Subject: Electric picking platform for hillside orchards

Hello,

We are a ring of fruit growers who share machines. On our slopes the pickers still work from ladders. We need a battery-electric orchard platform vehicle that takes two standing pickers and one fruit bin along the row. We expect to need 60 a year.

The bin measures 1,120 x 1,120 x 770 mm, weighs 36 kg and holds 400 kg of fruit. Its skids may lie either way. A full bin must get to the ground without a forklift. The pickers weigh up to 100 kg each, reach 2 m above their feet and pick up to 2.7 m. They need a rail at least 0.9 m high. Somebody will hang on its end (1,000 N) or step down hard on the corner of a step (2,000 N).

Our lanes are 2.2 to 3.5 m wide, and the headlands allow a length of 2.5 m. Most rows fall by 20%, the steepest by 40%, and the ground leans up to 15% sideways. Bin and pickers should stay level along the row. It should do at least 1.8 km/h, stop within 0.5 m when the driver lets go, and stay parked on the steepest row. A picker drives it, and somebody on the ground must be able to stop it too.

Our chargers are for 48 V, and we want 1.7 kW of rated drive power. One charge must last an eight-hour day, of which it moves for about a quarter. Without bin and crates it should weigh no more than 325 kg, for our trailer. Expect mud, wet grass and hosing down.

A small farm-machinery workshop will build it. It can't make moulds or press dies for single pieces, and our members do the service with hand tools.

Kind regards,
The machinery ring

The designer's answer:

**What the slope asks**

1. **Laden weight.** I allow 375 kg for the vehicle, 436 for the full bin and 200 for the pickers. With crates that is about 1,015 kg, or 9,960 N. With 7% rolling resistance, each side needs 9,960 × (0.196 + 0.07) / 2 × 0.203 m = 269 N m on 20%, and 446 N m on 40%. As the rough-ground case, half the weight (5 kN) stands on one outer tyre.

2. **Bin behind, pickers in front.** Two 400 mm standing places beside the bin would make 1.92 m before rails and crates, too much for a 2.2 m lane. So the bin's middle stands 45 mm ahead of the rear axle, and the pickers 918 mm ahead of it, almost over the front one. The vehicle works steep rows with its nose downhill and backs up them.

**One hinge to level and to unload**

3. **A deck hinged at the rear.** Levelling at each wheel would need four actuators and still leave the bin high. A deck that rises at the front levels itself and also tips the bin off. A 40% slope takes 22°; the range is 30°, where the deck's tail is under 60 mm from the ground.

4. **Deck actuator.** It rises on the centre line between the gearboxes. With the deck down its lever about the hinge is 419 mm. On 20% nose down the load's moment is about 4.0 kN m, so it needs 4.0 / 0.419 = 9.6 kN of its 10 kN. The lever grows to 714 mm at 22°. The stroke is 333 mm of 350, and the screw locks itself.

5. **Lowering the bin.** At 30° a free bin could run away. A pawl behind it, on a second screw actuator, lets it down at 20 mm/s. On ground that leans a further 5°, the bin pulls with 4,277 N × sin 35° = 2.45 kN without any friction, against 2.5 kN rated. The pawl sinks only at the end of its stroke.

**Drive between narrow rows**

6. **Skid steering.** A steered front twin, 398 mm wide, would need some 75 mm more to each side at 30° of lock, which is where the bracket of the axle's outer bearing sits. Instead each side has its own 0.85 kW motor. It gives 2.7 N m × 115 × 0.9 = 280 N m at 26 rpm, or 2.0 km/h, and 800 N m for short peaks.

7. **Chain to the rear wheels.** If the rear wheels take the whole peak, the chain pulls with 800 / 0.0451 = 17.7 kN. A 16B chain breaks at about 60 kN. Its 90 links set the wheelbase at 1,003 mm. The rear bearings slide back by 26 mm, a full pitch, with one draw bolt a side.

8. **Axles.** Half axles of 35 mm in 42CrMo4 carry twin wheels, 1,400 mm over the tyres. At the inner wheel's keyseat the stress is 5,000 × 238 / 3,566 = 334 MPa, about half of yield. That is static; fatigue at the keyseat's notch has to be worked out before release. A 30 mm shaft would stand at some 520 MPa. The outer front bearing takes 5 × 463 / 192 = 12 kN.

9. **Chassis.** Side plates of 6 mm S355 carry everything. Floor and controller shelf close into a box at the rear, where the deck's roll comes in.

**Places for the pickers**

10. **Height and width.** The level deck is 480 mm high, with steps at 238 and 533 mm above it. Each pedestal slides on two 40 x 40 x 2.5 tubes, from 40 mm in to 200 mm out, locked every 40 mm. The two sides are staggered by 50 mm so that their tubes pass each other. At the widest setting the slotted tubes see (981 + 285) × 545 / 2 / 3,250 = 106 MPa if they share the load evenly, and 355 mm of each stays in its sleeve. The steps are then 1,176 mm apart, so an empty bin passes between them from the front.

11. **Control arm.** A fixed post would block that bin. The arm swings 80° aside and its upper part folds by 90°; spring plungers lock both joints. Joystick, enabling button and a stop button are at the top. A second stop button sits about 1.2 m above the ground with the deck down, but rises to about 1.8 m when the deck is levelled on 40%. So each side of the deck has one more, beside the bin and between the wheels, which stays 0.45 to 0.7 m above the ground at any tilt. On the pedestals its lead would have to follow 240 mm of travel.

**Power, stopping and cables**

12. Two packs hold 2 × 51.2 × 30 = 3.07 kWh, or 384 W over eight hours. Each motor's brake holds 9,960 × 0.371 / 2 × 0.203 / 115 = 3.3 N m of its 5 on 40%. A stop cuts the enables, the controllers ramp down at 0.5 m/s², and the brakes fall in after 1.5 s. The cables to the deck pass close to its hinge line and run outboard of the pins on its centre line. One 20-core cable continues inside the arm.

**Making 60 a year without dies**

- Chassis: laser-cut and folded steel, welded, powder coated.
- Deck: sawn tube and laser-cut sheet, welded and hot-dip galvanised as one, with 10 mm holes in the shut tubes for the zinc.
- Treads: aluminium 5052-H32, 3 and 4 mm, punched, dimpled and folded.
- Guards: sawn S355 posts with mandrel-bent handrails.
- Axles and pins: turned, of 42CrMo4 and C45. The hinge runs in bronze bushes.
- Bought: gear motors, actuators, wheels, bearings, chains, packs, controllers, relays and switches.

**Assembly and service**

1. Weld and coat the frames.
2. Set in gear motors, axles, bearings and brackets; close and tighten the chains; fit their cases.
3. Pin in the deck actuator; fit guard, rests, electrics and battery trays.
4. Fit bin actuator, pawl and side stop buttons to the deck, hang it on its two pins, and pin the actuator's rod.
5. Fit wheels, arm and pedestals, then packs and bin.

For service, the chain is tightened with wheels and case on, and felt and oiled through a hatch. The packs come off with two straps and one plug each.

**Check against the brief**

- **Bin, 400 kg, skids either way:** carrying is met by layout, and so is tipping with the skids across. With them lengthwise the bin's front drops off its guides' ends, 0.2 m above the ground; the guides must run on to the deck's tail. Setting it down gently is missed: the last stretch to the ground is a free slide, at an estimated 0.9 m/s; to be tested.
- **Picking to 2.7 m:** met; 0.48 + 0.53 + 2.0 = 3.0 m.
- **Rail 0.9 m:** met; 1.01 m at its lowest end.
- **1,000 N on the rail's end:** the rail holds, with 1,000 × 387 / 1,565 = 247 MPa at the post, in S355. The clamped joint at the guard's foot is to be tested.
- **2,000 N on a step's corner:** about 85 MPa in its end channel, half of yield; the joint is to be tested.
- **Lanes 2.2 to 3.5 m:** met. It is 1.91 m over the picking bags at the narrowest. At the widest, the tread's edge is 0.76 m from the side of a 3.5 m lane. With the arm swung aside it reaches about 1.2 m to the left of its middle, so in the narrowest lanes bins are changed on the headland.
- **Length 2.5 m:** met; 2.23 m with the deck level.
- **Level along the row:** met within 3° nose downhill, if the deck is raised before the steepest part; lifting it off its rests on 40% would take more than the actuator's 10 kN. Missed nose uphill, where the deck lies on its rests. Hence the backing up.
- **Slopes:** 20% takes 269 of the rated 280 N m, but with an assumed rolling resistance, which has to be measured on wet soil first. 40% takes 1.6 times the rating, so the motors' heat is to be tested. I estimate only 99 mm to the tipping line on 40% nose down, without a bin and with the pickers leaning forward. With the centre of gravity some 1.1 m up, slowing down at 0.5 m/s² takes 56 mm of that and a rut 40 mm deep the rest, so the steepest rows are missed for now. Beyond 30% the bin stays aboard and they pick to the side. The 15% side slope is to be tested.
- **1.8 km/h:** met up to 20%, with 2.0; missed beyond, where it is held to 1.
- **Stop in 0.5 m:** 0.55² / (2 × 0.5) = 0.30 m on paper; to be tested on the slope.
- **Parking on 40%:** the brakes hold it. On wet grass it counts as missed for now: it takes a grip of 0.40, and the tyres' grip there is to be tested.
- **Stop from the ground:** met; the buttons on the deck's sides stay 0.45 to 0.7 m above the ground.
- **Driven by a picker:** not shown at the widest setting, where the joystick is 1.0 m from the tread's middle; the control box may have to come nearer.
- **Service with hand tools:** met for chain and packs, with spanners, straps and plugs; drawing the hubs off their keys is to be tried.
- **48 V, 1.7 kW:** the power is met, with 2 × 0.85 kW. The packs' 16 LiFePO4 cells charge to about 58 V; the ring must say whether its chargers do that.
- **Eight hours:** to be tested. Two hours of level driving take 2 × 390 = 780 Wh at the wheels, of 3,070 in the packs, but climbing on 20% takes almost four times the power. The day's climbs, turns and losses must be added up before release.
- **325 kg:** missed; I estimate 374 kg. Twin wheels, two packs and two pedestals are the price of the slope and the day's work.
- **Mud and hosing:** to be tested. Motors, controllers, contactor, actuator relay, key switch and the arm's stop buttons still need a specified protection class.
- **60 a year without moulds or dies:** no piece needs its own mould or die. Whether the workshop manages 60 depends on its hours per vehicle, still to be estimated.

Other weak spots: the deck actuator, and the motors' rated torque on 20%, have only 4% in hand. If the chain's peak coincides with 5 kN on one outer tyre, the outer front bearing reaches about 15 kN, its static rating. It needs a stronger unit or a lower current limit.

**To be done next**

Changes 1 to 4 aren't in the model that follows yet, and hold up its release.

1. Move the front axle forward against tipping; how far has to be worked out with braking and ruts on 40%. Skid turns get harder.
2. Hold the bin back from its front side until its rear edge stands on the ground. The pawl lets go 70 mm above it, and with a longer travel would dig into the soil. Run the bin's guides on to the deck's tail, for skids that lie lengthwise.
3. Add spiked rings to the outer wheels: 40% takes a grip of 0.40, which wet grass may not give. Their fixing to the bought rims and their drag in skid turns have to be worked out.
4. Work out a stronger deck actuator, which also lifts off the rests on 40%, and a stronger outer front bearing or a lower current limit.
5. Ask the ring whether it accepts 374 kg plus these changes, backing up the rows, and 1 km/h beyond 20%: 1.8 on 40% would take 9,960 × 0.441 × 0.5 = 2.2 kW.

design.py (build123d, millimetres) builds the pieces and their assembly, and ends with product, the parts list, where each made piece names the folder of its shop programs. Its other words: bodies: what moves as one, the first standing still; joins: how the copies of a body hold; joints: a tree, each at 0 in the pose drawn; stops: copies that meet at the end of a range; loops: pins that close a linkage; couples: gears, screws, belts and cables; followers: pushed along until they touch; rolls: how it runs on the floor; cables: drawn only; order: each copy with the way it comes from, and how far; show: about six seconds of the product at work; along: threaded on before the wire is fixed; carries: the load of its use; yearly: how many are made in a year; spec: the ratings, loads, sizes and flows of such a product; drives: what moves each axis; tools: tool points with their payload. Part 1 of 5:

FILE: design.py
"""Battery-electric orchard carrier: twin wheels on two axles, a tilting bin deck, two picking pedestals and a folding control arm."""
import functools
import math

from build123d import *


sin = lambda a: math.sin(math.radians(a))
cos = lambda a: math.cos(math.radians(a))
tan = lambda a: math.tan(math.radians(a))
polar = lambda r, a: (r * cos(a), r * sin(a))
SIDES = (-1, 1)
BEND_R = {1: 1.5, 1.2: 1.5, 1.5: 2, 2: 2.5, 3: 4, 4: 5, 6: 8}  # inside radius by sheet thickness
CLEAR = {3: 3.2, 4: 4.5, 5: 5.5, 6: 6.6, 8: 9, 10: 11, 12: 13.5, 14: 15}  # clearance holes
PIVOT_DRILL, PIVOT_CUT = 10.2, 10.3  # drilled and laser-cut eyes of an M10 pivot bolt
CRUSH = {6: (10, 7), 8: (14, 9), 10: (16, 11)}  # seat and bore of the sleeves round bolts that clamp through a tube
SLIP = 0.2  # of a pin or sleeve in its hole
FIT = 0.3  # at each side of a folded or welded fork that goes over a coated piece
WELD_NUT = {5: (9, 4), 10: (17, 8), 14: (22, 11), 16: (24, 13)}  # flats and height, DIN 929
NUT_HOLE, NUT_COLLAR = {5: 7, 10: 12.5, 14: 16.8, 16: 18.8}, {5: 0.7, 10: 1.15, 14: 1.8, 16: 1.8}  # the hole that centres a weld nut, and the height of its collar, DIN 929
CLINCH = {4: (5.4, 7.9, 2), 6: (8.7, 11, 4), 8: (10.5, 12.7, 5.5)}  # shank, body, height of the self-clinching nuts

# ---------------------------------------------------------------- running gear (y = 0 at the front axle)
TYRE_R, RIM_R = 203, 101.5  # 16 inch tyres on 8 inch rims
AXLE_Z = TYRE_R
WHEELBASE = 1003  # for a chain of 90 links
INNER_W, OUTER_W = 170, 220
INNER_X, OUTER_X = 387, 590  # middles of the front tyres
REAR_IN = 30  # the rear twins stand so much closer
HUB_L, HUB_D = 85, 55
AXLE_D, AXLE_BORE = 35, 35.04
KEY_W, KEY_H, KEY_DEPTH, LONG_KEY, SHORT_KEY = 10, 8, 5, 80, 70  # DIN 6885 A
END_SCREW, END_THREAD, END_DRILL = 12, 26, 32
WASHER_D, WASHER_T = 45, 6
SPACER_D, SPACER_WALL = 40, 2
CIRCLIP_T, CIRCLIP_GROOVE, CIRCLIP_OUT = 1.5, (33, 1.6), 20.4  # DIN 471 35: the shoulder of each half axle
GEAR_FLOAT, REAR_SHOULDER = 2, 87.5  # the front axle's end play in the gearbox, and the outer face of the rear circlip
UNIT_BOLTS, UNIT_FLANGE, UNIT_RING = 130, 14, (1.5, 44.5)  # flange bearing UCFL207
UNIT_BOLT, TAKE_UP = 14, 26  # the rear bearings slide back in slots by a whole chain pitch
SET_SCREW, SET_SCREW_IN, SET_SCREW_ANGLES = 8, 5, (30, 150)  # in the ring of a bearing unit, from its end
PITCH, TEETH, CHAIN_ROLLER = 25.4, 11, 15.88  # chain ISO 606 16B
PITCH_R = PITCH / 2 / sin(180 / TEETH)
CHAIN_X, CHAIN_H, CHAIN_W = 229, 21, 36  # the brackets leave 12 under its slack run, and 27 to each side for its connecting link
TIP_R, TOOTH_W, SPROCKET_L = 50.5, 16.2, 85
SPROCKET_HOLE, HUB_HOLE = 2 * TIP_R + 20, HUB_D + 5
GUIDE_D, GUIDE_BORE, GUIDE_L, GUIDE_Y = 60, 10.5, 60, 530  # carries the chain's upper run
GUIDE_Z = AXLE_Z + PITCH_R - CHAIN_H / 2 - GUIDE_D / 2

# ---------------------------------------------------------------- chassis
HALF, SIDE_T = 190, 6
INSIDE = HALF - SIDE_T
NOSE_Y, TAIL_Y, FLOOR_Z, TOP_Z = -242, 1135, 115, 316
WALL_Y, WALL_TOP = -80, 300  # rear face of the front wall
SHELF_Y, SHELF_Z, SHELF_T = (585, 870), 255, 2
FLOOR_T, FLOOR_LEDGE = 1.5, 15  # the floor runs on under the shelf, and the two make a box that keeps the chassis from twisting
BOX_HOLE, SHELF_HOLE = 140, 70  # in that box's floor and back, through which it is coated and hosed out
WEB_X = 75  # inner face of the plates that carry the inner rear bearings
WEB_HALF, WEB_NOSE, WEB_FOOT = 45, (35, 10), 55  # their noses lap over the shelf and their feet stand on the floor's ledge
AXLE_HOLE, SPACER_HOLE = 66, 46
GUARD_Y, GUARD_Z, GUARD_T, GUARD_HOLE = -250, (140, 268), 3, (200, 12)
GUARD_SCREWS = [(-222, 178), (-222, 240)]
TAB_X, TAB_Z, TAB_T = 161, 252, 4
GEAR_X, GEAR_W, GEAR_END, GEAR_Z = 127, 114, 118, (120, 305)
GEAR_COLLAR, GEAR_END_PLAY = (72, 70), 0.1  # the shoulder of the hollow shaft, between the gearbox's own bearings
GEAR_SCREWS = [(dx, z) for dx in (-39.5, 39.5) for z in (165, 282)]
MOTOR_Z, MOTOR_D, MOTOR_END, BRAKE_END = 255, 112, 400, 470
TERMINAL_AT = (69, 230)  # terminal box under the motor
BRACKET_X, BRACKET_T, BRACKET_W, BRACKET_TIP, BRACKET_SLOPE = 300, 4, 160, 53, 10
FLANGE_T = 6
BRACKET_BOLTS = [(y, s * z) for y, z in ((-102, 72), (102, 28)) for s in SIDES]  # the rear two lie inside the chain's loop
REAR_FOOT_X, REAR_HALF, REAR_SPAN, REAR_NOSE = 270, 72, (-80, 92), -120  # bracket of the outer rear bearing
REAR_FLANGE_T, PAD_T, REAR_BOLTS = 8, 10, [(y, z) for y in (-62, 62) for z in (-55, 55)]
YOKE_T, YOKE_Y, YOKE_LEG, DRAW_X = 4, 95, 38, 150  # one bolt draws both rear bearings back
YOKE_TONGUE = (32, 54)  # half its width, and its reach past the axle: it covers the side plate's slot against fingers and mud
CASE_X, CASE_Z, CASE_H, CASE_Y, CASE_T = 262.5, 196, 166, (82, 918), 1.2  # chain case, 33 mm deeper than the lower run
CASE_MID, CASE_SPACER, CASE_LIP, HATCH_D = sum(CASE_Y) / 2, (14, 9), 11, 100
CASE_SCREWS = [CASE_MID + s * 270 for s in SIDES]
GUARD_X = 258  # beside the front sprocket
POST_Y, POST_T, POST_BOLT_Z, POST_BOLTS = 255, 12, 301, (-14, 14)  # deck rests
TRAY_Y, TRAY_Z, TRAY_T, TRAY_OUT, TRAY_HALF, TRAY_LIP = 505, 128, 2, 227, 182, 45
TRAY_SCREW = (205, 171)  # from the tray's middle and floor
PACK, PACK_R, SOCKET_AT, PLUG_H = (150, 360, 195), 5, -42, 22
PLUG, PLUG_KEY, PLUG_LIP, PLUG_BORE, POLE_PITCH, PLUG_TIGHT = (44, 20, 15), 8, 5, 7.2, 24, 0.08  # two poles in one body, whose cut corner lets it in one way only
BELT_Y, BELT_W, BELT_T = 145, 25, 1.5  # two straps round each pack and its tray
COVER_Y, COVER_Z, COVER_T = (300, 575), 320, 1.5
COVER_SCREWS, COVER_SCREW_Z = (360, 450), 302
UNIT_ROWS, UNIT_SCREW_X = (340, 412, 498), 50  # contactor, actuator relay and safety relay under the cover
UNIT_HEIGHTS, STUD_X, STUD_L = (70, 45, 36), 20, 10
SAFETY_RELAY = 80
FUSE_AT, FUSE_H, FUSE_EAR = (-118, 205), 32, 5  # on the front wall, within reach when the deck is down
JUNCTION, JUNCTION_SCREW = (110, 100, 55), 62
SENSOR, SENSOR_SCREW, SENSOR_EAR, SENSOR_Y = (40, 24, 22), 28, 4, 835  # inclinometers; that of the chassis stands on the shelf
DRIVER_HALF, DRIVER_BODY = 52, 88
DRIVER_Y, DRIVER_SCREWS = 710, [(x, y) for x in (-38, 38) for y in (-98, 98)]
LEAD_HOLE = (520, 296, 22)  # battery leads through the side
WALL_LEADS = [(48, 150), (-48, 146), (-48, 178)]  # to the actuator, to the fuse and back from it
CROSS_Y, CROSS_Z, CROSS_SIDE, CROSS_WALL, VENT_D = -205, 140, 40, 4, 6  # cross tube under the actuator

# ---------------------------------------------------------------- deck (u along it from the hinge, w up from its top face)
TILT, TILT_RANGE = 14, (0, 30)
HINGE_Z, DECK_UP = 310, 170  # the level deck's lowest tube clears the tyres by 22
DECK_HALF, DECK_T, DECK_WAIST = 355, 2, -600  # behind the pedestals it is only as wide as its rails
STAND_U, CARRIER_Y = -918, 205  # middle of the pedestals, and their carriers to each side of it
SLEEVE, SLEEVE_WALL = 50, 2
STAGGER = SLEEVE / 2  # the right pedestal stands so far back and the left so far forward, so that their carriers pass each other
SLEEVE_U = {(s, v): STAND_U + s * (STAGGER + v * CARRIER_Y) for s in SIDES for v in SIDES}  # by side; v = 1: the outer sleeve of a pair
DECK_NOSE, RAIL_FROM = SLEEVE_U[-1, 1] - SLEEVE / 2, SLEEVE_U[1, 1] + SLEEVE / 2
BAY = (SLEEVE_U[1, -1] + SLEEVE / 2, SLEEVE_U[-1, -1] - SLEEVE / 2)  # between the two pairs
GLIDE_L, GLIDE_FLANGE, SLIDER_L, GLIDE_PLAY = 40, 3, 20, 0.4  # acetal bush in a sleeve's mouth, and slider on a carrier's tail
UNDER = -DECK_T - SLEEVE  # underside of sleeves and rails
FRAME_W = (UNDER - DECK_T) / 2
BEAM_T, BEAM_NOTCH = 4, (26, 10)
RAIL_X, RAIL_W, RAIL_WALL = 195, 30, 2
RAMP_END, RAMP_MITRE = 800, 90 - TILT_RANGE[1]  # the rails' tails go down to 60 mm above the ground
ZINC_HOLE, ZINC_HOLE_IN = 10, 25  # in each shut tube
FOOT_L = 30  # tubes under the rails, which land on the rests
SPLICE_T, SPLICE_LAP = 4, 18  # flats that carry the rails on under the rear sleeves
RUNG_U = (-370, -110, 300)
WINDOW_W, WINDOW_RIM = 320, 25
RUNNER, RUNNER_U = (20, 6), (-640, RAMP_END)
BIN_STOP_X, BIN_STOP_U, BIN_STOP_H = 45, (-720, -587), 30  # near the middle, where a skid stands whichever way the bin is turned
FENCE_T, FENCE_X, FENCE_U, FENCE_LEG, FENCE_FLARE, FENCE_LEAD = 2, (520, 565), (-630, 510), 45, 20, 70  # the bin's side guides
RIB_HOLES = range(-1030, -800, 50)
OUTRIGGER_U = (-520, 440)
SIDE_STOP, SIDE_STOP_SCREW, SIDE_PLATE_T = (62, 44, 44), 40, 4  # boxed stop buttons on the ends of the front outriggers, within reach from the ground at any tilt
SIDE_STOP_X, SIDE_LEAD_X = 590, 58  # their leads, from the box and along the deck
LEAD_X, CLIP_UP, CLIP_HOLE, RIB_CLIP_U = 45, 8, 6, -860  # the cables under the deck, outboard of all pins
SOCKET, SOCKET_WALL, SOCKET_X, SOCKET_L = 45, 2, 315, 150
STOP_X, STOP_SCREW = 286, 10  # the screws that run in the carriers' slots
INDEX_X, INDEX_PITCH, INDEX_HOLE = 300, 40, 12.5  # plungers on the inner sleeves
EAR_T, EAR_R, EAR_X = 8, 30, 199
BOSS_D, EAR_BOSS_L, HINGE_BOSS_L = 45, 22, 20
BUSH_D, BUSH_FLANGE, HINGE_D, HINGE_L, HINGE_TAIL = 32, (40, 2.5), 25, 26.5, (20, 24)
HINGE_HEAD, HINGE_PLAY, PIN_HEAD = (36, 5), 0.2, (22, 4)
HINGE_FLOAT = 1  # at each side, for the welded frames' widths
BUSH_TIGHT = 0.08
PIN_D, PIN_HOLE, LUG_T, LUG_GAP = 16, 16.3, 6, 26
FOOT_PIN, ROD_PIN = (CROSS_Y, 182), (-745, -70)  # the actuator's pins: y, z and u, w
TUBE_D, TUBE_END, NOSE_D, NOSE_END, ROD_D, ROD_L = 36, 365, 28, 440, 22, 468
ACTUATOR_MOTOR, ACTUATOR_MOTOR_L = (30, 30, 45), 118
LOAD_HEAD = (30, 35)  # of the load pin at its foot
PAWL_W = -74  # the line of the bin actuator, under the rungs
BIN_FOOT, PAWL_PIN = (-690, PAWL_W), (-70, PAWL_W)  # that actuator's pins
BIN_STROKE, BIN_MOTOR_END, BIN_TUBE_END, BIN_ROD_L = (-84, 290), 192, 516, 490  # in to a bin whose skids lie lengthwise, and out to the ramps' tails
PAWL_L, PAWL_T, PAWL_R, PAWL_NECK = 565, 6, 17, 90  # from its pin to the toe's face, which sinks inside the runners' ends
PAWL_CAM, PAWL_RISE, PAWL_SWING = (60, 80, 100, 140), 6, 3.2  # the hollow in its underside, from its pin
TOE_WIDTH, TOE_W, TOE_LEAN = 100, (-20, 32), 12  # it leans back, so that the bin presses the pawl down
TRACK_X, TRACK_T, TRACK_U, TRACK_W = 20, 4, (-185, 345), (-101, -34)
TRACK_ROLLER_D, TRACK_ROLLER_L, TRACK_PLAY = 26, 5, 0.5  # bronze rollers on the pawl's pin, which run in the tracks' slots
PAWL_ROLLER_D, PAWL_ROLLER_L, PAWL_ROLLER_U, ROLLER_BORE = 28, 39, 320, 16.2
PAWL_ROLLER_AT = (PAWL_ROLLER_U, PAWL_W - PAWL_R - PAWL_ROLLER_D / 2)
DECK_SENSOR = (150, -46)  # the deck's inclinometer, on the left track
ROLLER_AT, ROLLER_D, ROLLER_W = (690, -80), 80, 30  # tail wheels, 3 mm over the ground at full tilt
STOP_D, BUSH_OD = 10, 16
BIN, BIN_H, BIN_U = 1120, 770, -45

# ---------------------------------------------------------------- pedestals (x outward, y from their middle, w up)
CARRIER, CARRIER_WALL, CARRIER_X = 40, 2.5, (-200, 720)
CARRIER_TOP = FRAME_W + CARRIER / 2
WIDEN, SLOT_W = (-40, 200), 12
TIE_HOLES, TIE_HOLE_D = (-10, 10), 7
CHEEK_T, CHEEK_L, CHEEK_FLARE, CHEEK_UP, CHEEK_LEG = 4, 490, 9.5, -2, 32
CHEEK_IN, CHEEK_FOOT, CHEEK_HEAD = 617, 703, 783  # edges of the flat web
CHEEK_BEND = BEND_R[CHEEK_T] + CHEEK_T
CHEEK_TAPER = math.degrees(math.atan2(CHEEK_HEAD - CHEEK_FOOT, CHEEK_L))
CHEEK_HOLES = [(665, 66, 62), (672, 163, 75), (682, 274, 85), (694, 411, 116), (634, 468, 8)]
CHEEK_Y = CARRIER_Y + CARRIER / 2
LUG_Y = CHEEK_Y + CHEEK_L * sin(CHEEK_FLARE) + CHEEK_BEND * (1 - cos(CHEEK_FLARE)) - CHEEK_T  # inner face of the upright head
LUG_W = CHEEK_UP + CHEEK_L * cos(CHEEK_FLARE) + CHEEK_BEND * sin(CHEEK_FLARE)
SHOE_T, SHOE_SCREWS, SHOE_DEPTH, SHOE_LIFT = 8, (25, 65), 25, 0.8
TREAD_T, TREAD_W, TREAD_X, TREAD_LEG = 3, 533, (608, 792), 29
TREAD_BOLTS, TREAD_BOLT_W = (647, 753), 513
STEP_T, STEP_W, STEP_X, STEP_LEG = 4, 238, (388, 735), 24
STEP_BOLTS, STEP_FLAT, STEP_LIP = (635, 712), 20, 16  # its end flanges are channels, whose lips lie on the cheeks' inner flanges
STEP_BEND = STEP_T + BEND_R[STEP_T]
STEP_BOLT_S = (STEP_W - STEP_BEND - CHEEK_UP - (CHEEK_T + STEP_BEND) * sin(CHEEK_FLARE)) / cos(CHEEK_FLARE) - STEP_FLAT / 2  # up the cheek
STEP_SEAT_S = STEP_BOLT_S - STEP_FLAT / 2 - STEP_BEND
DIMPLE_D, DIMPLE_H, DIMPLE_HOLE, DIMPLE_PITCH = 32, 3, 24, (90, 70)
LEAN_PIVOT, LEAN_SLOT_R, LEAN_IN, LEAN_OUT = (767, 587), 120, 2, 15
STILE, STILE_WALL, STILE_Z = 35, 2, (-30, 1042)
STILE_Y = LUG_Y - STILE / 2
HANDRAIL_D, HANDRAIL_WALL, HANDRAIL_Z, HANDRAIL_TILT, HANDRAIL_X, HANDRAIL_R = 30, 3, 1020, 8, (-425, 78), 55
HANDRAIL_EYE, POST_CAP = 30.8, (33, 2)  # the rail passes through both walls of each post, and is welded all round at each
HANDRAIL_EYES = {s: HANDRAIL_Z + s * round((STILE - STILE_WALL) / 2 * tan(HANDRAIL_TILT), 1) for s in SIDES}
ROD, ROD_R = 12, 20
HOOP_Z, HOOP_H, HOOP_L, HOOP_ROD, HOOP_R = 450, 190, 345, 14, 25
MID_RAIL, MID_RAIL_WALL = 25, 1.5  # two between the posts, level with the hoops' legs
COLLAR_X, COLLAR, COLLAR_L, COLLAR_DRILL = (-335, -60), (40, 31), 30, 6.5
HANGER_ROD, HANGER_R = 16, 28
HOLDER_X, HOLDER_Z, HOLDER_T = -160, -165, 1
HOLDER_Y = STILE / 2  # it leans on the post, which takes the crate's moment
HOLDER_TOP, HOLDER_BOTTOM, HOLDER_H, HOLDER_DEPTH = 590, 540, 225, 330
CRATE, CRATE_AT = (500, 300, 230), (-185, HOLDER_Y + HOLDER_DEPTH / 2, -215)
FRAME_Z, FRAME_SPAN = CRATE_AT[2] - ROD / 2, 424  # the rods under the crate
CRATE_STOP_D, CRATE_STOP_UP, CRATE_PLAY = 8, 30, 5  # the rod at its outer end

# ---------------------------------------------------------------- control arm (x, u, w from its pivot)
ARM_PIVOT, ARM_FOLD = (-80, -1320, -122), 80  # its stop keeps the knee off the ground when the deck is down
ARM_D, ARM_WALL, ARM_R = 45, 3, 100
LOW_ANGLE, HIGH_ANGLE = 35, 53  # the two legs of the cranked tube, from level
ARM_OFF, ARM_FOOT, ARM_KNEE, ARM_LEG = 60, -62, 483, 775
CLAMP_T, CLAMP_GAP, CLAMP_SPAN, CLAMP_BOLTS = 6, ARM_D + 1, (-48, 85), (-34, 68)
ARM_PIN_D, ARM_PIN_HOLE, ARM_PIN_OUT, ARM_FLAT, ARM_FLAT_L = 30, 30.4, 2, 12, 14  # the flat keeps it from turning
DISC_D, DISC_T, MOUNT_T, MOUNT_TUBE = 60, 2, 8, (40, 32)  # friction discs, and the tube that takes their thrust
ARM_SPRING = (63, 31, 3.2)  # DIN 2093 B63 at 6 kN: 90 N m of friction for the arm's 85
ARM_STOP_D, ARM_STOP_L, ARM_STOP_R, ARM_STOP_ANGLE = 16, 15, 50, 35
LOCK_THREAD, LOCK_PIN, LOCK_HOLE, LOCK_STROKE = (16, 1.5), 10, 10.3, 10  # index plungers M16x1.5
LOCK_NUT, LOCK_JAM, LOCK_REACH = WELD_NUT[16], (24, 8), 20  # their weld nut and jam nut, and the length of their thread
ARM_LOCK_R, ARM_LOCK_ANGLE, FOLDED_HOLE, ELBOW_LOCK = 76, 15, 12, -30  # folded, the stop carries the arm and the plunger is free
ARM_STOP_AT, ARM_LOCK_AT = polar(ARM_STOP_R, 180 - LOW_ANGLE - ARM_STOP_ANGLE), polar(ARM_LOCK_R, 180 - LOW_ANGLE - ARM_LOCK_ANGLE)  # in the mount
MOUNT_Y = CLAMP_GAP / 2 + CLAMP_T + DISC_T
MOUNT_BACK = DECK_NOSE - BEAM_T - ARM_PIVOT[1]
STANDOFF_L = MOUNT_BACK - MOUNT_Y - 2 * MOUNT_T
ARM_PIN_L = MOUNT_Y + MOUNT_BACK + ARM_PIN_OUT
STANDOFF, STANDOFF_AT = (100, 40, 3), (-17, -23)
SADDLE_T, SADDLE_GAP, SADDLE_SPAN, SADDLE_BOLTS = 4, ARM_D + 2 * FIT, (660, 780), (682, 722, 757)
SADDLE_SCREWS, SADDLE_LEADS, LEAD_D = [(671, 11), (722, -11)], (704, 740), 12.5
ELBOW, ELBOW_FOLD, ELBOW_STOP = (100, 1047), 90, 25
UPPER, UPPER_WALL, UPPER_Z = 40, 2, (-42, 790)
FORK_T, FORK_WEB_T, FORK_GAP, FORK_NOTCH = 6, 4, UPPER + 2 * (DISC_T + FIT), (24, -88)
PIVOT_SLEEVE = (16, PIVOT_DRILL)  # welded through the upper arm, for its bolt and its plunger
BOX_T, HEAD_T = 1.5, 3
HOOD_AT, HOOD_TOP, HOOD_H, HOOD_W, HOOD_MID, HOOD_SLANT = 600, 100, 95, 130, 40, 61
ARM_LEAD_OFF = 13  # the cables pass beside the bolts in the tube
GRIP_D, GRIP_BORE = ARM_D + 6, ARM_D + 0.1
TIE_AT, GRIP_AT, GRIP_L, BUMPERS_AT, BUMPER_L = 560, 247, 160, (268, 244, 220, 196), 22
HOOD_SCREWS, HOOD_SCREW_H = (22, 115), 13
HOOD_STOP = (30, 58)  # a second stop button on its rear wall, within reach from the ground
BOARD, BOARD_T, BOARD_AT, BOARD_UP = (100, 80), 1.6, (72, -14), 10
BOARD_HOLES = [(x, y) for x in (-45, 45) for y in (-35, 35)]
BOARD_SOCKETS = [(30, -4), (-32, -4), (HOOD_STOP[0] - BOARD_AT[0], 18), (40, -4)]  # to the chassis, the control box, the second stop button and the chassis' signals
HEAD, HEAD_AT = (160, 110, 58), (0, -15, 800)  # control box, from the elbow
HEAD_SCREWS, HEAD_SCREW_Z, HEAD_BOLTS, HEAD_BOLT_Z = (-35, 35), 49, (-10, 10), 767
HEAD_FEET, HEAD_GLAND, HEAD_BRACKET_T = (3, 27), (-50, 15), 3
PANEL_HOLE, PANEL_Z, PANEL_Y, STOP_AT = 22.3, 25, -20, (52, 22)  # 22 mm panel devices, IEC 60947-5-1
TOGGLE_D = 12

DECK = Pos(0, WHEELBASE, HINGE_Z) * Rot(-TILT, 0, 0) * Pos(0, 0, DECK_UP)
KNEE = (ARM_OFF * sin(LOW_ANGLE) - ARM_KNEE * cos(LOW_ANGLE), ARM_OFF * cos(LOW_ANGLE) + ARM_KNEE * sin(LOW_ANGLE))


def actuator(tilt):
    """From the actuator's foot pin to its rod pin, with the deck at that tilt."""
    top = (Pos(0, WHEELBASE, HINGE_Z) * Rot(-tilt, 0, 0) * Pos(0, ROD_PIN[0], DECK_UP + ROD_PIN[1])).position
    return top - Vector(0, *FOOT_PIN)


def on_leg(along):
    """A point of the cranked tube's upper leg, x and w from the arm's pivot."""
    return KNEE[0] + along * cos(HIGH_ANGLE), KNEE[1] + along * sin(HIGH_ANGLE)


# ================================================================ features that many pieces share
def outline(*corners):
    """A polygon; a corner (x, y, r) is rounded."""
    with BuildSketch() as shape:
        Polygon(*[c[:2] for c in corners], align=None)
        for x, y, r in (c for c in corners if len(c) == 3):
            fillet(shape.vertices().sort_by_distance((x, y, 0))[0], r)
    return shape.sketch


def lobes(*circles):
    """The outline of a band laid anticlockwise round circles (x, y, r) and sharp corners (x, y)."""
    circles = [(Vector(c[0], c[1]), c[2] if len(c) == 3 else 0) for c in circles]
    runs = []
    for (p, r), (q, s) in zip(circles, circles[1:] + circles[:1]):
        way, lean = (q - p).normalized(), (r - s) / (q - p).length
        out = way * lean + Vector(way.Y, -way.X) * math.sqrt(1 - lean**2)
        runs.append((p + out * r, q + out * s))
    with BuildSketch() as shape:
        with BuildLine():
            for (a, b), (c, _) in zip(runs, runs[1:] + runs[:1]):
                Line(a, b)
                if (c - b).length > 1e-6:
                    TangentArc(b, c, tangent=b - a)
        make_face()
    return shape.sketch


def holes(points, d):
    """Round holes in the sketch that is open."""
    with Locations(*points):
        Circle(d / 2, mode=Mode.SUBTRACT)


def slots(points, d, length):
    """Holes drawn out along +x, in the sketch that is open."""
    with Locations(*[(x + length / 2, y) for x, y in points]):
        SlotCenterToCenter(length, d, mode=Mode.SUBTRACT)


def curved_slot(centre, radius, start, sweep, width):
    with BuildSketch() as slot:
        with BuildLine(mode=Mode.PRIVATE) as path:
            CenterArc(centre, radius, start, sweep)
        SlotArc(path.edges()[0], width)
    return slot.sketch


def fold(plane, a, b, angle, t):
    """Bends the sheet that lies on plane along its edge a to b; a positive angle goes up. Gives the plane of the leg, which grows to the left of that edge."""
    a, b, up = plane.from_local_coords(a), plane.from_local_coords(b), plane.z_dir
    along = (b - a).normalized()
    centre = a + up * (t + BEND_R[t] if angle > 0 else -BEND_R[t])
    revolve(Face(Wire.make_polygon([a, b, b + up * t, a + up * t])), Axis(centre, along if angle > 0 else -along), abs(angle))
    turn = Axis((0, 0, 0), along)
    return Plane(centre + (a - centre).rotate(turn, angle), along, up.rotate(turn, angle))


def flange(plane, a, b, angle, t, length, wider=0, through=(), d=0):
    """A bend and its straight leg, with holes at through (along the edge, up the leg)."""
    leg, span = fold(plane, a, b, angle, t), math.dist(a, b)
    with BuildSketch(leg) as shape:
        with Locations((span / 2, length / 2)):
            Rectangle(span + 2 * wider, length)
        if through:
            holes(through, d)
    extrude(shape.sketch, t, dir=leg.z_dir)
    return leg


def turned(*profile):
    """Revolves a profile of (radius, z) about Z."""
    revolve(Plane.XZ * outline(*profile), Axis.Z)


def drilled(plane, d, depth, point=118):
    """A blind hole with the drill's point, down from the plane's origin."""
    section = outline((0, 0), (0, -depth - d / 2 / tan(point / 2)), (d / 2, -depth), (d / 2, 0))
    revolve(plane.location * (Plane.XZ * section), Axis(plane.origin, plane.z_dir), mode=Mode.SUBTRACT)


def tapped_end(plane):
    drilled(plane, END_SCREW - 1.8, END_DRILL)
    with Locations(plane):
        Cylinder(END_SCREW / 2, END_THREAD, align=TOP, mode=Mode.SUBTRACT)


def box_section(w, h, wall):
    with BuildSketch() as section:
        RectangleRounded(w, h, 2 * wall)
        RectangleRounded(w - 2 * wall, h - 2 * wall, wall, mode=Mode.SUBTRACT)
    return section.sketch


def ring(d, bore):
    with BuildSketch() as section:
        Circle(d / 2)
        if bore:
            Circle(bore / 2, mode=Mode.SUBTRACT)
    return section.sketch


def keyed_bore():
    """The bore of a hub on the axle, with its DIN 6885 keyway."""
    with BuildSketch() as section:
        Circle(AXLE_BORE / 2)
        Rectangle(KEY_W + 0.04, AXLE_D / 2 + 3.3, align=(Align.CENTER, Align.MIN))
    return section.sketch


def bent(corners, radius, d, wall=0):
    """Rod or tube swept along straights and bends in the XY plane."""
    with BuildLine() as path:
        FilletPolyline(*corners, radius=radius)
    start = Plane(corners[0], z_dir=Vector(corners[1]) - Vector(corners[0]))
    sweep(start * ring(d, d - 2 * wall if wall else 0), path.wire())


def straight(section, length):
    """A sawn length of stock along Z."""
    with BuildPart() as piece:
        extrude(section, length)
    return piece.part


BOTTOM, TOP = (Align.CENTER, Align.CENTER, Align.MIN), (Align.CENTER, Align.CENTER, Align.MAX)


# ================================================================ chassis
def make_side_plate():
    with BuildPart() as plate:
        with BuildSketch():
            add(outline((NOSE_Y, FLOOR_Z, 12), (TAIL_Y, FLOOR_Z), (TAIL_Y, HINGE_Z + 36, 30), (WHEELBASE - 50, HINGE_Z + 36, 30),
                        (WHEELBASE - 80, TOP_Z, 30), (WALL_Y + 10, TOP_Z, 60), (NOSE_Y, GUARD_Z[1], 12)))
            holes([(0, AXLE_Z)], AXLE_HOLE)
            slots([(WHEELBASE, AXLE_Z)], AXLE_HOLE, TAKE_UP)
            holes([(y, AXLE_Z + z) for y, z in BRACKET_BOLTS], CLEAR[10])
            slots([(WHEELBASE + y, AXLE_Z + z) for y, z in REAR_BOLTS], CLEAR[10], TAKE_UP)
            holes([(WHEELBASE, HINGE_Z)], HINGE_TAIL[0] + 0.3)
            holes([(POST_Y + y, POST_BOLT_Z) for y in POST_BOLTS], CLEAR[6])
            holes([(y, COVER_SCREW_Z) for y in COVER_SCREWS], CLEAR[6])
            holes([LEAD_HOLE[:2]], LEAD_HOLE[2])
            holes(GUARD_SCREWS + [(TRAY_Y + s * TRAY_SCREW[0], TRAY_Z + TRAY_SCREW[1]) for s in SIDES], 6)  # tapped M6
            holes([(y, CASE_Z) for y in CASE_SCREWS], 8)  # tapped M8
            holes([(GUIDE_Y, GUIDE_Z)], CLEAR[10])
        extrude(amount=SIDE_T)
    return plate.part


def make_front_wall():
    with BuildPart() as wall:
        with BuildSketch():
            add(outline((-INSIDE, FLOOR_Z), (INSIDE, FLOOR_Z), (INSIDE, WALL_TOP), (-INSIDE, WALL_TOP)))
            with Locations((0, WALL_TOP)):
                SlotOverall(210, TUBE_D + 14, rotation=90, mode=Mode.SUBTRACT)  # the actuator swings here
            holes([(s * GEAR_X + dx, z) for s in SIDES for dx, z in GEAR_SCREWS], CLEAR[8])
            holes([(s * GEAR_X, MOTOR_Z) for s in SIDES], 30)
            holes(WALL_LEADS, LEAD_HOLE[2])
            holes([(FUSE_AT[0] + s * UNIT_SCREW_X, FUSE_AT[1]) for s in SIDES], 5)  # tapped M5
        extrude(amount=SIDE_T)
    return wall.part


def make_rear_wall():
    with BuildPart() as wall:
        with BuildSketch():
            add(outline((-INSIDE, FLOOR_Z), (INSIDE, FLOOR_Z), (INSIDE, 280), (-INSIDE, 280)))
            with Locations((0, AXLE_Z - 5)):
                RectangleRounded(2 * WEB_X - 30, 110, 20, mode=Mode.SUBTRACT)
            holes([(s * DRAW_X, AXLE_Z) for s in SIDES], CLEAR[10])
        extrude(amount=SIDE_T)
    return wall.part


def make_floor_pan():
    half = [(INSIDE, WALL_Y), (INSIDE, SHELF_Y[1]), (WEB_X + SIDE_T + FLOOR_LEDGE, SHELF_Y[1] + FLOOR_LEDGE)]
    with BuildPart() as pan:
        with BuildSketch():
            add(outline(*half, *[(-x, y) for x, y in half[::-1]]))
            holes([(0, 0), (0, 280), (0, 540), (0, SHELF_Y[0] + 20)], 20)  # drains
            holes([(0, sum(SHELF_Y) / 2)], BOX_HOLE)
        extrude(amount=FLOOR_T)
    return pan.part


SHELF_NUTS = [(s * GEAR_X + x, y) for s in SIDES for x, y in DRIVER_SCREWS] + [(0, s * JUNCTION_SCREW) for s in SIDES]
SHELF_NUTS += [(s * SENSOR_SCREW, SENSOR_Y - DRIVER_Y) for s in SIDES]


def make_shelf():
    """y from the controllers' middle."""
    bend = SHELF_T + BEND_R[SHELF_T]
    front, rear, leg = SHELF_Y[0] + bend - DRIVER_Y, SHELF_Y[1] - bend - DRIVER_Y, SHELF_Z - FLOOR_Z - FLOOR_T - bend
    with BuildPart() as shelf:
        with BuildSketch():
            add(outline((-INSIDE, front), (INSIDE, front), (INSIDE, rear), (-INSIDE, rear)))
            holes(SHELF_NUTS, NUT_HOLE[5])
        extrude(amount=SHELF_T)
        flange(Plane.XY, (-INSIDE, rear), (INSIDE, rear), -90, SHELF_T, leg, through=[(INSIDE + x, leg / 2) for x in (-GEAR_X, 0, GEAR_X)], d=SHELF_HOLE)
        flange(Plane.XY, (INSIDE, front), (-INSIDE, front), -90, SHELF_T, leg)
    return shelf.part


def make_bearing_web():
    front, rear, floor, (lap, rise) = SHELF_Y[1], TAIL_Y - SIDE_T, FLOOR_Z + FLOOR_T, WEB_NOSE
    low, high = AXLE_Z - WEB_HALF, AXLE_Z + WEB_HALF
    with BuildPart() as web:
        with BuildSketch():
            add(outline((front, floor), (front + FLOOR_LEDGE, floor), (front + WEB_FOOT, low, 20), (rear, low), (rear, high), (front + lap, high, 20),
                        (front + rise, SHELF_Z + rise, 10), (front - lap, SHELF_Z + rise, 6), (front - lap, SHELF_Z), (front, SHELF_Z, 3)))
            slots([(WHEELBASE, AXLE_Z)], SPACER_HOLE, TAKE_UP)
            slots([(WHEELBASE + s * UNIT_BOLTS / 2, AXLE_Z) for s in SIDES], CLEAR[UNIT_BOLT], TAKE_UP)
        extrude(amount=SIDE_T)
    return web.part


def make_cross_tube():
    with BuildPart() as tube:
        extrude(box_section(CROSS_SIDE, CROSS_SIDE, CROSS_WALL), 2 * INSIDE)
        with Locations(Plane.XZ.offset(CROSS_SIDE / 2) * Pos(0, INSIDE)):
            Hole(VENT_D / 2, CROSS_WALL + 1)
    return tube.part


def make_foot_lug():
    drop = CROSS_Z + CROSS_SIDE / 2 - FOOT_PIN[1]
    with BuildPart() as lug:
        with BuildSketch():
            add(lobes((-19, drop), (19, drop), (0, 0, 18)))
            holes([(0, 0)], PIN_HOLE)
        extrude(amount=LUG_T)
    return lug.part


def make_hinge_boss():
    with BuildPart() as boss:
        extrude(ring(BOSS_D, HINGE_TAIL[0] + 0.3), HINGE_BOSS_L)
        chamfer(boss.edges().filter_by(GeomType.CIRCLE).group_by(Axis.Z)[-1], 0.5)
    return boss.part


def make_front_guard():
    half, (low, high) = HALF - BEND_R[GUARD_T], GUARD_Z
    screws = lambda s: [(z - low if s < 0 else high - z, y - GUARD_Y - GUARD_T - BEND_R[GUARD_T]) for y, z in GUARD_SCREWS]
    with BuildPart() as guard:
        with BuildSketch():
            with BuildLine():
                Polyline((-130, high), (-half, high), (-half, low), (half, low), (half, high), (130, high))
                ThreePointArc((130, high), (0, high - 14), (-130, high))
            make_face()
            holes([(s * TAB_X, TAB_Z) for s in SIDES], CLEAR[6])
            holes([(0, GUARD_HOLE[0])], GUARD_HOLE[1])
        extrude(amount=GUARD_T)
        flange(Plane.XY, (-half, low), (-half, high), -90, GUARD_T, 36, through=screws(-1), d=CLEAR[6])
        flange(Plane.XY, (half, high), (half, low), -90, GUARD_T, 36, through=screws(1), d=CLEAR[6])
    return guard.part


def make_guard_tab():
    with BuildPart() as tab:
        with BuildSketch():
            add(outline((-11, -16, 8), (11, -16, 8), (11, 8), (15, 16), (15, 46, 4), (-15, 46, 4), (-15, 16), (-11, 8)))
            holes([(0, 0)], CLEAR[6])
        extrude(amount=TAB_T)
    return tab.part


def make_deck_rest():
    top = HINGE_Z + DECK_UP + UNDER - SPLICE_T - CROSS_SIDE - POST_BOLT_Z
    with BuildPart() as rest:
        with BuildSketch():
            add(outline((-28, -15, 6), (28, -15, 6), (28, 18), (12, top, 5), (-12, top, 5), (-28, 18)))
            holes([(y, 0) for y in POST_BOLTS], CLEAR[6])
        extrude(amount=POST_T)
    return rest.part


def make_bracket_flange():
    """Its tongue lies inside the chain case."""
    half = [(-118, -88, 14), (BRACKET_W / 2, -88, 4), (BRACKET_W / 2, -44, 2), (118, -44, 14)]
    with BuildPart() as plate:
        with BuildSketch():
            add(outline(*half, *[(y, -z, r) for y, z, r in half[::-1]]))
            holes([(0, 0)], SPROCKET_HOLE)  # it passes over the sprocket
            holes(BRACKET_BOLTS, CLEAR[10])
        extrude(amount=FLANGE_T)
    return plate.part


BRACKET_OUT = BRACKET_X - HALF - FLANGE_T
BRACKET_LEG = (BRACKET_OUT - BRACKET_T - BEND_R[BRACKET_T] * (1 - sin(BRACKET_SLOPE))) / cos(BRACKET_SLOPE)


def make_bracket_bridge():
    x, y = BRACKET_W / 2, BRACKET_TIP
    with BuildPart() as bridge:
        with BuildSketch():
            Rectangle(2 * x, 2 * y)
            holes([(0, 0)], SPACER_HOLE)
            holes([(s * UNIT_BOLTS / 2, 0) for s in SIDES], NUT_HOLE[UNIT_BOLT])
        extrude(amount=BRACKET_T)
        flange(Plane.XY, (-x, y), (x, y), BRACKET_SLOPE - 90, BRACKET_T, BRACKET_LEG)
        flange(Plane.XY, (x, -y), (-x, -y), BRACKET_SLOPE - 90, BRACKET_T, BRACKET_LEG)
    return bridge.part


def make_bracket_face():
    tip = BRACKET_TIP + 6
    root = tip + BRACKET_OUT * tan(BRACKET_SLOPE)
    with BuildPart() as face:
        with BuildSketch():
            add(outline((0, -root), (BRACKET_OUT, -tip, 8), (BRACKET_OUT, tip, 8), (0, root)))
            add(outline((40, -22, 4), (94, -10, 4), (94, 10, 4), (40, 22, 4)), mode=Mode.SUBTRACT)
            holes([(38, s * 48) for s in SIDES], 8)
        extrude(amount=BRACKET_T / 2, both=True)
    return face.part


def make_rear_flange():
    front, rear = REAR_SPAN
    with BuildPart() as plate:
        with BuildSketch():
            add(outline((front, -REAR_HALF, 4), (rear, -REAR_HALF, 4), (rear, REAR_HALF, 4), (front, REAR_HALF, 4)))
            holes([(0, 0)], SPROCKET_HOLE)
            holes(REAR_BOLTS, 10)  # tapped M10
        extrude(amount=REAR_FLANGE_T)
    return plate.part


def make_rear_bridge():
    """It boxes in the rear sprocket, and its nose slides inside the chain case."""
    t, bend = BRACKET_T, BRACKET_T + BEND_R[BRACKET_T]
    y, a, b, leg = REAR_HALF - bend, REAR_NOSE, REAR_SPAN[1] - bend, REAR_FOOT_X - PAD_T - HALF - REAR_FLANGE_T - bend
    with BuildPart() as bridge:
        with BuildSketch():
            add(outline((a, -y), (b, -y), (b, y), (a, y)))
            holes([(0, 0)], HUB_HOLE)
            holes([(s * UNIT_BOLTS / 2, 0) for s in SIDES], CLEAR[UNIT_BOLT])
        extrude(amount=t)
        flange(Plane.XY, (a, y), (b, y), -90, t, leg)
        flange(Plane.XY, (b, -y), (a, -y), -90, t, leg)
        flange(Plane.XY, (b, y), (b, -y), -90, t, leg)
    return bridge.part


def make_bearing_pad():
    with BuildPart() as pad:
        with BuildSketch():
            add(lobes((-UNIT_BOLTS / 2, 0, 17), (0, -1, 45), (UNIT_BOLTS / 2, 0, 17), (0, 1, 45)))
            holes([(0, 0)], HUB_HOLE)
            holes([(s * UNIT_BOLTS / 2, 0) for s in SIDES], UNIT_BOLT)  # tapped M14
        extrude(amount=PAD_T)
    return pad.part


def make_draw_yoke():
    """x from the vehicle's middle; its legs spring in between web and side plate, under the rear bolts of both bearings."""
    t, bend = YOKE_T, YOKE_T + BEND_R[YOKE_T]
    a, b, low, high = WEB_X + SIDE_T + bend, INSIDE - bend, 22, 68
    axle, (half, reach) = YOKE_Y - bend, YOKE_TONGUE
    with BuildPart() as yoke:
        with BuildSketch():
            add(outline((a, -low), (a + 15, -low), (b - 15, -high), (b, -high), (b, high), (b - 15, high), (a + 15, low), (a, low)))
            holes([(DRAW_X, 0)], NUT_HOLE[10])
        extrude(amount=t)
        flange(Plane.XY, (a, -low), (a, low), 90, t, YOKE_LEG, through=[(low, axle - UNIT_BOLTS / 2)], d=CLEAR[UNIT_BOLT])
        leg = flange(Plane.XY, (b, high), (b, -high), 90, t, YOKE_LEG, through=[(high + z, axle - y) for y, z in REAR_BOLTS if y > 0], d=CLEAR[10])
        with BuildSketch(leg):
            add(outline((high - half, YOKE_LEG), (high + half, YOKE_LEG), (high + half, axle + reach, 20), (high - half, axle + reach, 20)))
            holes([(high, axle)], SPACER_HOLE)
        extrude(amount=t)
    return yoke.part


def make_chain_case():
    """Lips shut its floor's ends against mud and fingers. The chain is felt and oiled through its hatch, behind the battery."""
    t, bend = CASE_T, CASE_T + BEND_R[CASE_T]
    x, y, leg = CASE_Y[1] - CASE_MID, CASE_H / 2 - bend, CASE_X - HALF - bend
    with BuildPart() as case:
        with BuildSketch():
            Rectangle(2 * x, 2 * y)
            holes([(0, 0)], HATCH_D)
            holes([(screw - CASE_MID, 0) for screw in CASE_SCREWS], CLEAR[8])
        extrude(amount=t)
        flange(Plane.XY, (-x, y), (x, y), -90, t, leg)
        floor = flange(Plane.XY, (x - bend, -y), (bend - x, -y), -90, t, leg)
        flange(floor, (0, 2 * t), (0, leg), -90, t, CASE_LIP)
        flange(floor, (2 * (x - bend), leg), (2 * (x - bend), 2 * t), -90, t, CASE_LIP)
    return case.part


def make_sprocket_guard():
    """It stands between the bracket's legs and carries the chain case on. Its tongue keeps fingers from the chain, behind the bracket's window."""
    r, bend = BEND_R[BRACKET_T], CASE_T + BEND_R[CASE_T]
    y = BRACKET_TIP + r * cos(BRACKET_SLOPE) + (BRACKET_X - BRACKET_T - r * (1 - sin(BRACKET_SLOPE)) - GUARD_X) * tan(BRACKET_SLOPE)
    a, b = bend - BRACKET_W / 2, CASE_Y[0] + 4
    with BuildPart() as guard:
        with BuildSketch():
            add(outline((a, -y), (b, -y, 3), (b, y, 3), (a, y)))
            holes([(0, 0)], HUB_HOLE)
        extrude(amount=CASE_T)
        flange(Plane.XY, (a, -30), (a, 30), -90, CASE_T, 22)
    return guard.part


def make_case_spacer():
    return straight(ring(*CASE_SPACER), CASE_X - CASE_T - HALF)


def make_chain_guide():
    with BuildPart() as disc:
        extrude(ring(GUIDE_D, GUIDE_BORE), GUIDE_L)
        chamfer(disc.edges().filter_by(GeomType.CIRCLE).group_by(Axis.Z)[-1].sort_by(SortBy.RADIUS)[-1], 1)
    return disc.part


def make_battery_tray():
    t, bend = TRAY_T, TRAY_T + BEND_R[TRAY_T]
    clear = CASE_X - HALF  # the end walls pass round the chain case, and the floor bears on it
    low, high = CASE_Z + CASE_H / 2 + 5 - TRAY_Z, TRAY_SCREW[1] + 15
    with BuildPart() as tray:
        with BuildSketch():
            add(outline((clear, -TRAY_HALF), (TRAY_OUT, -TRAY_HALF), (TRAY_OUT, TRAY_HALF), (clear, TRAY_HALF)))
            with Locations((TRAY_OUT - PACK[0] / 2, 0)):
                RectangleRounded(PACK[0] - 60, 2 * BELT_Y - 60, 20, mode=Mode.SUBTRACT)  # mud and water fall through
            with Locations(*[(clear, s * BELT_Y) for s in SIDES]):
                Rectangle(2 * (TRAY_OUT - PACK[0] - clear), BELT_W + 3, mode=Mode.SUBTRACT)  # the straps pass here
        extrude(amount=t)
        flange(Plane.XY, (TRAY_OUT, TRAY_HALF), (TRAY_OUT, -TRAY_HALF), 90, t, TRAY_LIP)
        for s in SIDES:
            fold(Plane.XY, *[(clear, s * TRAY_HALF), (TRAY_OUT, s * TRAY_HALF)][::s], 90, t)
            wall = Plane.XZ.offset(-s * (TRAY_HALF + BEND_R[t] + t / 2) - t / 2)
            with BuildSketch(wall):
                add(outline((clear, bend), (TRAY_OUT, bend), (TRAY_OUT, 60), (90, high, 20), (bend, high), (bend, low), (clear, low, 5)))
            extrude(amount=t)
            flange(wall, (bend, low), (bend, high), -90 * s, t, 28, through=[(TRAY_SCREW[1] - low, TRAY_SCREW[0] - TRAY_HALF - bend - BEND_R[t])], d=CLEAR[6])
    return tray.part


def make_cover():
    t, bend = COVER_T, COVER_T + BEND_R[COVER_T]
    x, (front, rear), (a, b) = INSIDE - bend, COVER_Y, (COVER_SCREWS[0] - 20, COVER_SCREWS[1] + 20)
    nuts = [(y - a, COVER_Z - bend - COVER_SCREW_Z) for y in COVER_SCREWS]
    with BuildPart() as cover:
        with BuildSketch():
            add(outline((-x, front, 5), (x, front, 5), (x, rear, 5), (-x, rear, 5)))
            holes([(s * UNIT_SCREW_X, y) for s in SIDES for y in UNIT_ROWS], CLEAR[5])
        extrude(amount=t)
        flange(Plane.XY, (-x, a), (-x, b), -90, t, 26, through=nuts, d=CLINCH[6][0])
        flange(Plane.XY, (x, b), (x, a), -90, t, 26, through=nuts, d=CLINCH[6][0])
        flange(Plane.XY, (66, front), (-66, front), -90, t, 85)
    return cover.part


# ================================================================ axles
# Each half axle is located by its outer bearing alone. Its end screw, at 40 N m, draws wheels, that bearing's ring and the sprocket against a circlip.
# The front one slides on its key in the gearbox, and the rear one in its inner bearing, whose set screws are tightened last.
RING_IN, RING_OUT = UNIT_RING
SPROCKET_X, TOOTH_AT = CHAIN_X - SPROCKET_L / 2, (SPROCKET_L - TOOTH_W) / 2
AXLE_SHORT = 1  # at its outer end, so that the end screw clamps the stack
FRONT_STACK = (GEAR_X - GEAR_W / 2 + RING_IN - GEAR_FLOAT, OUTER_X + HUB_L / 2)
REAR_STACK = (WEB_X - RING_OUT - GEAR_FLOAT, OUTER_X - REAR_IN + HUB_L / 2)
REAR_KEYS = [(CHAIN_X, LONG_KEY), (INNER_X - REAR_IN, SHORT_KEY), (OUTER_X - REAR_IN, SHORT_KEY)]
FRONT_KEYS = [(GEAR_X, LONG_KEY), (CHAIN_X, LONG_KEY), (INNER_X, SHORT_KEY), (OUTER_X, SHORT_KEY)]

def half_axle(stack, keys, shoulder, tapped_inside):
    """Along Z from the vehicle's middle; shoulder: the outer face of its circlip."""
    a, b, r, (root, width) = stack[0], stack[1] - AXLE_SHORT, AXLE_D / 2, CIRCLIP_GROOVE
    groove = shoulder - CIRCLIP_T
    with BuildPart() as axle:
        turned((0, a), (r - 1, a), (r, a + 1), (r, groove), (root / 2, groove), (root / 2, groove + width), (r, groove + width), (r, b - 1), (r - 1, b), (0, b))
        tapped_end(Plane.XY.offset(b))
        if tapped_inside:
            tapped_end(Plane((0, 0, a), z_dir=(0, 0, -1)))
        with BuildSketch(Plane.XZ.offset(-r)):
            for z, length in keys:
                with Locations((0, z)):
                    SlotOverall(length, KEY_W, rotation=90)
        extrude(amount=KEY_DEPTH, mode=Mode.SUBTRACT)
    return axle.part


def make_front_axle():
    return half_axle(FRONT_STACK, FRONT_KEYS, SPROCKET_X, True)


def make_rear_axle():
    return half_axle(REAR_STACK, REAR_KEYS, REAR_SHOULDER, False)


def spacer(start, end):
    return straight(ring(SPACER_D, SPACER_D - 2 * SPACER_WALL), end - start)


def make_bracket_spacer():
    return spacer(SPROCKET_X + SPROCKET_L, BRACKET_X + RING_IN)


def make_bearing_spacer():
    return spacer(REAR_SHOULDER, SPROCKET_X)


def make_twin_spacer():
    return spacer(INNER_X + HUB_L / 2, OUTER_X - HUB_L / 2)


def make_end_washer():
    return straight(ring(WASHER_D, CLEAR[12]), WASHER_T)


# ================================================================ deck
RAIL_IN, RAIL_OUT, RIB_OUT = RAIL_X - RAIL_W / 2, RAIL_X + RAIL_W / 2, LUG_GAP / 2 + LUG_T


def make_deck_sheet():
    """Behind the last rung it is open between the rails, for the pawl's toe."""
    half = [(DECK_HALF, DECK_NOSE), (DECK_HALF, RAIL_FROM, 10), (RAIL_OUT, DECK_WAIST, 40), (RAIL_OUT, RAMP_END), (RAIL_IN, RAMP_END), (RAIL_IN, RUNG_U[-1] + RAIL_W / 2, 10)]
    with BuildPart() as sheet:
        with BuildSketch():
            add(outline(*half, *[(-c[0], *c[1:]) for c in half[::-1]]))
            for a, b in zip(RUNG_U, RUNG_U[1:]):
                with Locations((0, (a + b) / 2)):
                    RectangleRounded(WINDOW_W, b - a - 2 * WINDOW_RIM, 40, mode=Mode.SUBTRACT)
        extrude(amount=DECK_T)
    return sheet.part


def make_front_beam():
    low, ear, (notch_w, notch_h) = UNDER, -84, BEAM_NOTCH
    half = [(DECK_HALF, 0, 3), (DECK_HALF, low, 3), (240, low), (240, ear, 4), (225, ear, 6), (165, low)]
    with BuildPart() as beam:
        with BuildSketch():
            add(outline(*half, *[(-c[0], *c[1:]) for c in half[::-1]]))
            holes([(s * 221, -64) for s in SIDES], 12)  # lashing eyes
            with Locations(*[(s * STOP_X, low) for s in SIDES]):
                RectangleRounded(notch_w, 2 * notch_h, 6, mode=Mode.SUBTRACT)
        extrude(amount=BEAM_T)
    return beam.part


LOCK_DRILL = math.ceil(NUT_HOLE[LOCK_THREAD[0]])  # the next stock drill


@functools.cache
def make_sleeve():
    """Its mouth lies at +Z."""
    with BuildPart() as sleeve:
        extrude(box_section(SLEEVE, SLEEVE, SLEEVE_WALL), DECK_HALF, both=True)
        with Locations(Plane((0, -SLEEVE / 2, STOP_X), z_dir=(0, -1, 0))):
            Hole(NUT_HOLE[STOP_SCREW] / 2, SLEEVE_WALL + 1)
    return sleeve.part


def make_lock_sleeve():
    with BuildPart() as sleeve:
        add(make_sleeve())
        with Locations(Plane((SLEEVE / 2, 0, INDEX_X), z_dir=(1, 0, 0))):
            Hole(LOCK_DRILL / 2, SLEEVE_WALL + 1)
    return sleeve.part


SPLICE_U = (BAY[1] - SPLICE_LAP, RAIL_FROM + SPLICE_LAP)


def make_rail_splice():
    with BuildPart() as bar:
        with BuildSketch():
            Rectangle(RAIL_W, SPLICE_T)
        extrude(amount=SPLICE_U[1] - SPLICE_U[0])
    return bar.part


def make_rest_foot():
    return straight(box_section(CROSS_SIDE, CROSS_SIDE, CROSS_WALL), FOOT_L)


def vented(length, clips=()):
    """A deck tube that is welded shut at its ends, with holes below for the zinc and for cable clips."""
    with BuildPart() as tube:
        extrude(box_section(RAIL_W, SLEEVE, RAIL_WALL), length)
        with Locations(Plane.XZ.offset(SLEEVE / 2)):
            with Locations((0, ZINC_HOLE_IN), (0, length - ZINC_HOLE_IN)):
                Hole(ZINC_HOLE / 2, 4)
            for z in clips:
                with Locations((0, z)):
                    Hole(CLIP_HOLE / 2, 4)
    return tube.part


RAIL_L = RAMP_END - RAIL_FROM - SLEEVE / 2 * tan(RAMP_MITRE)  # along its middle


def make_long_rail():
    """Its tail is cut to lie level over the ground when the deck is fully tipped."""
    with BuildPart() as tube:
        extrude(box_section(RAIL_W, SLEEVE, RAIL_WALL), RAMP_END - RAIL_FROM + 10)
        split(bisect_by=Plane((0, 0, RAIL_L), z_dir=(0, sin(RAMP_MITRE), -cos(RAMP_MITRE))))
        with Locations(Plane.XZ.offset(SLEEVE / 2) * Pos(0, ZINC_HOLE_IN)):
            Hole(ZINC_HOLE / 2, 4)
    return tube.part


def make_short_rail():
    return vented(BAY[1] - BAY[0])


RUNG_CLIPS = [RAIL_IN + s * LEAD_X for s in SIDES]


def make_deck_rung():
    return vented(2 * RAIL_X - RAIL_W, RUNG_CLIPS)


def make_outrigger():
    return vented(FENCE_X[1] - RAIL_OUT)


def make_bin_guide():
    """Its flared wall holds the bin's corner posts, and the flat carries a bin whose skids lie lengthwise."""
    (a, b), length, t = FENCE_X, FENCE_U[1] - FENCE_U[0], FENCE_T
    with BuildPart() as guide:
        with BuildSketch():
            add(outline((a, -length / 2, 8), (b, -length / 2), (b, length / 2), (a, length / 2, 8)))
        extrude(amount=t)
        wall = fold(Plane.XY, (b, length / 2), (b, -length / 2), 90 - FENCE_FLARE, t)
        with BuildSketch(wall):
            add(outline((0, 0), (length, 0), (length, 10), (length - FENCE_LEAD, FENCE_LEG, 30), (FENCE_LEAD, FENCE_LEG, 30), (0, 10)))
        extrude(amount=t)
    return guide.part


def make_bin_stop():
    """An empty bin is pushed over its ramp from the front, and drops behind it."""
    front, rear = BIN_STOP_U
    with BuildPart() as stop:
        with BuildSketch():
            add(outline((front, 0), (rear, 0), (rear, BIN_STOP_H, 3), (front, 3)))
        extrude(amount=LUG_T)
    return stop.part


def make_stop_plate():
    """It shuts the front outrigger's end and carries a stop button."""
    with BuildPart() as plate:
        with BuildSketch():
            RectangleRounded(2 * SIDE_STOP_SCREW + 20, SLEEVE - 2, 4)
            holes([(s * SIDE_STOP_SCREW, 0) for s in SIDES], 5)  # tapped M5
        extrude(amount=SIDE_PLATE_T)
    return plate.part


def make_runner():
    with BuildPart() as bar:
        with BuildSketch():
            Rectangle(*RUNNER)
        extrude(amount=RUNNER_U[1] - RUNNER_U[0])
    return bar.part


def make_bar_socket():
    return straight(box_section(SOCKET, SOCKET, SOCKET_WALL), SOCKET_L)


def make_centre_rib():
    """It runs on under the rear sleeves, where it holds both actuators."""
    a, b = BAY
    with BuildPart() as rib:
        with BuildSketch():
            add(lobes((a, -DECK_T), (a, UNDER + 10), (*ROD_PIN, 20), (*BIN_FOOT, 20), (RAIL_FROM, UNDER), (RAIL_FROM, -DECK_T)))
            add(outline((b, UNDER), (RAIL_FROM, UNDER), (RAIL_FROM, 0), (b, 0)), mode=Mode.SUBTRACT)
            holes([ROD_PIN, BIN_FOOT], PIN_HOLE)
            holes([(RIB_CLIP_U, UNDER - CLIP_UP)], CLIP_HOLE)
            holes([(u, FRAME_W) for u in RIB_HOLES], 24)  # for the zinc and for weight
        extrude(amount=LUG_T)
    return rib.part


def make_hinge_ear():
    with BuildPart() as ear:
        with BuildSketch():
            add(lobes((-150, UNDER), (0, -DECK_UP, EAR_R), (110, UNDER)))
            holes([(0, -DECK_UP)], BOSS_D + 0.3)
            add(outline((-95, UNDER - 22, 8), (-3, UNDER - 88, 20), (65, UNDER - 22, 8)), mode=Mode.SUBTRACT)
        extrude(amount=EAR_T)
    return ear.part


def make_ear_boss():
    with BuildPart() as boss:
        extrude(ring(BOSS_D, BUSH_D), EAR_BOSS_L)
        chamfer(boss.edges().filter_by(GeomType.CIRCLE).group_by(Axis.Z)[-1], 0.5)
    return boss.part


def make_hinge_bush():
    (d, t), r, bore = BUSH_FLANGE, (BUSH_D + BUSH_TIGHT) / 2, HINGE_D / 2
    with BuildPart() as bush:
        turned((bore, -t), (d / 2, -t), (d / 2, 0), (r, 0), (r, EAR_BOSS_L - 1), (r - 0.5, EAR_BOSS_L), (bore + 0.5, EAR_BOSS_L), (bore, EAR_BOSS_L - 0.5))
    return bush.part


def make_hinge_pin():
    r, tail, end, head, back = (HINGE_D - HINGE_PLAY) / 2, HINGE_TAIL[0] / 2, HINGE_TAIL[1], HINGE_HEAD[0] / 2, -HINGE_L - HINGE_HEAD[1]
    with BuildPart() as pin:
        turned((0, back), (head, back), (head, -HINGE_L), (r, -HINGE_L), (r, 0), (tail, 0), (tail, end - 1), (tail - 1, end), (0, end))
        tapped_end(Plane.XY.offset(end))
    return pin.part


PIN_PLAY, CLIP_GROOVE, PIN_TAIL = 0.3, (12, 1.35), 4  # groove for DIN 6799 12
TRACK_ROLLER_X = LUG_GAP / 2 + PAWL_T + SLIP  # their inner faces
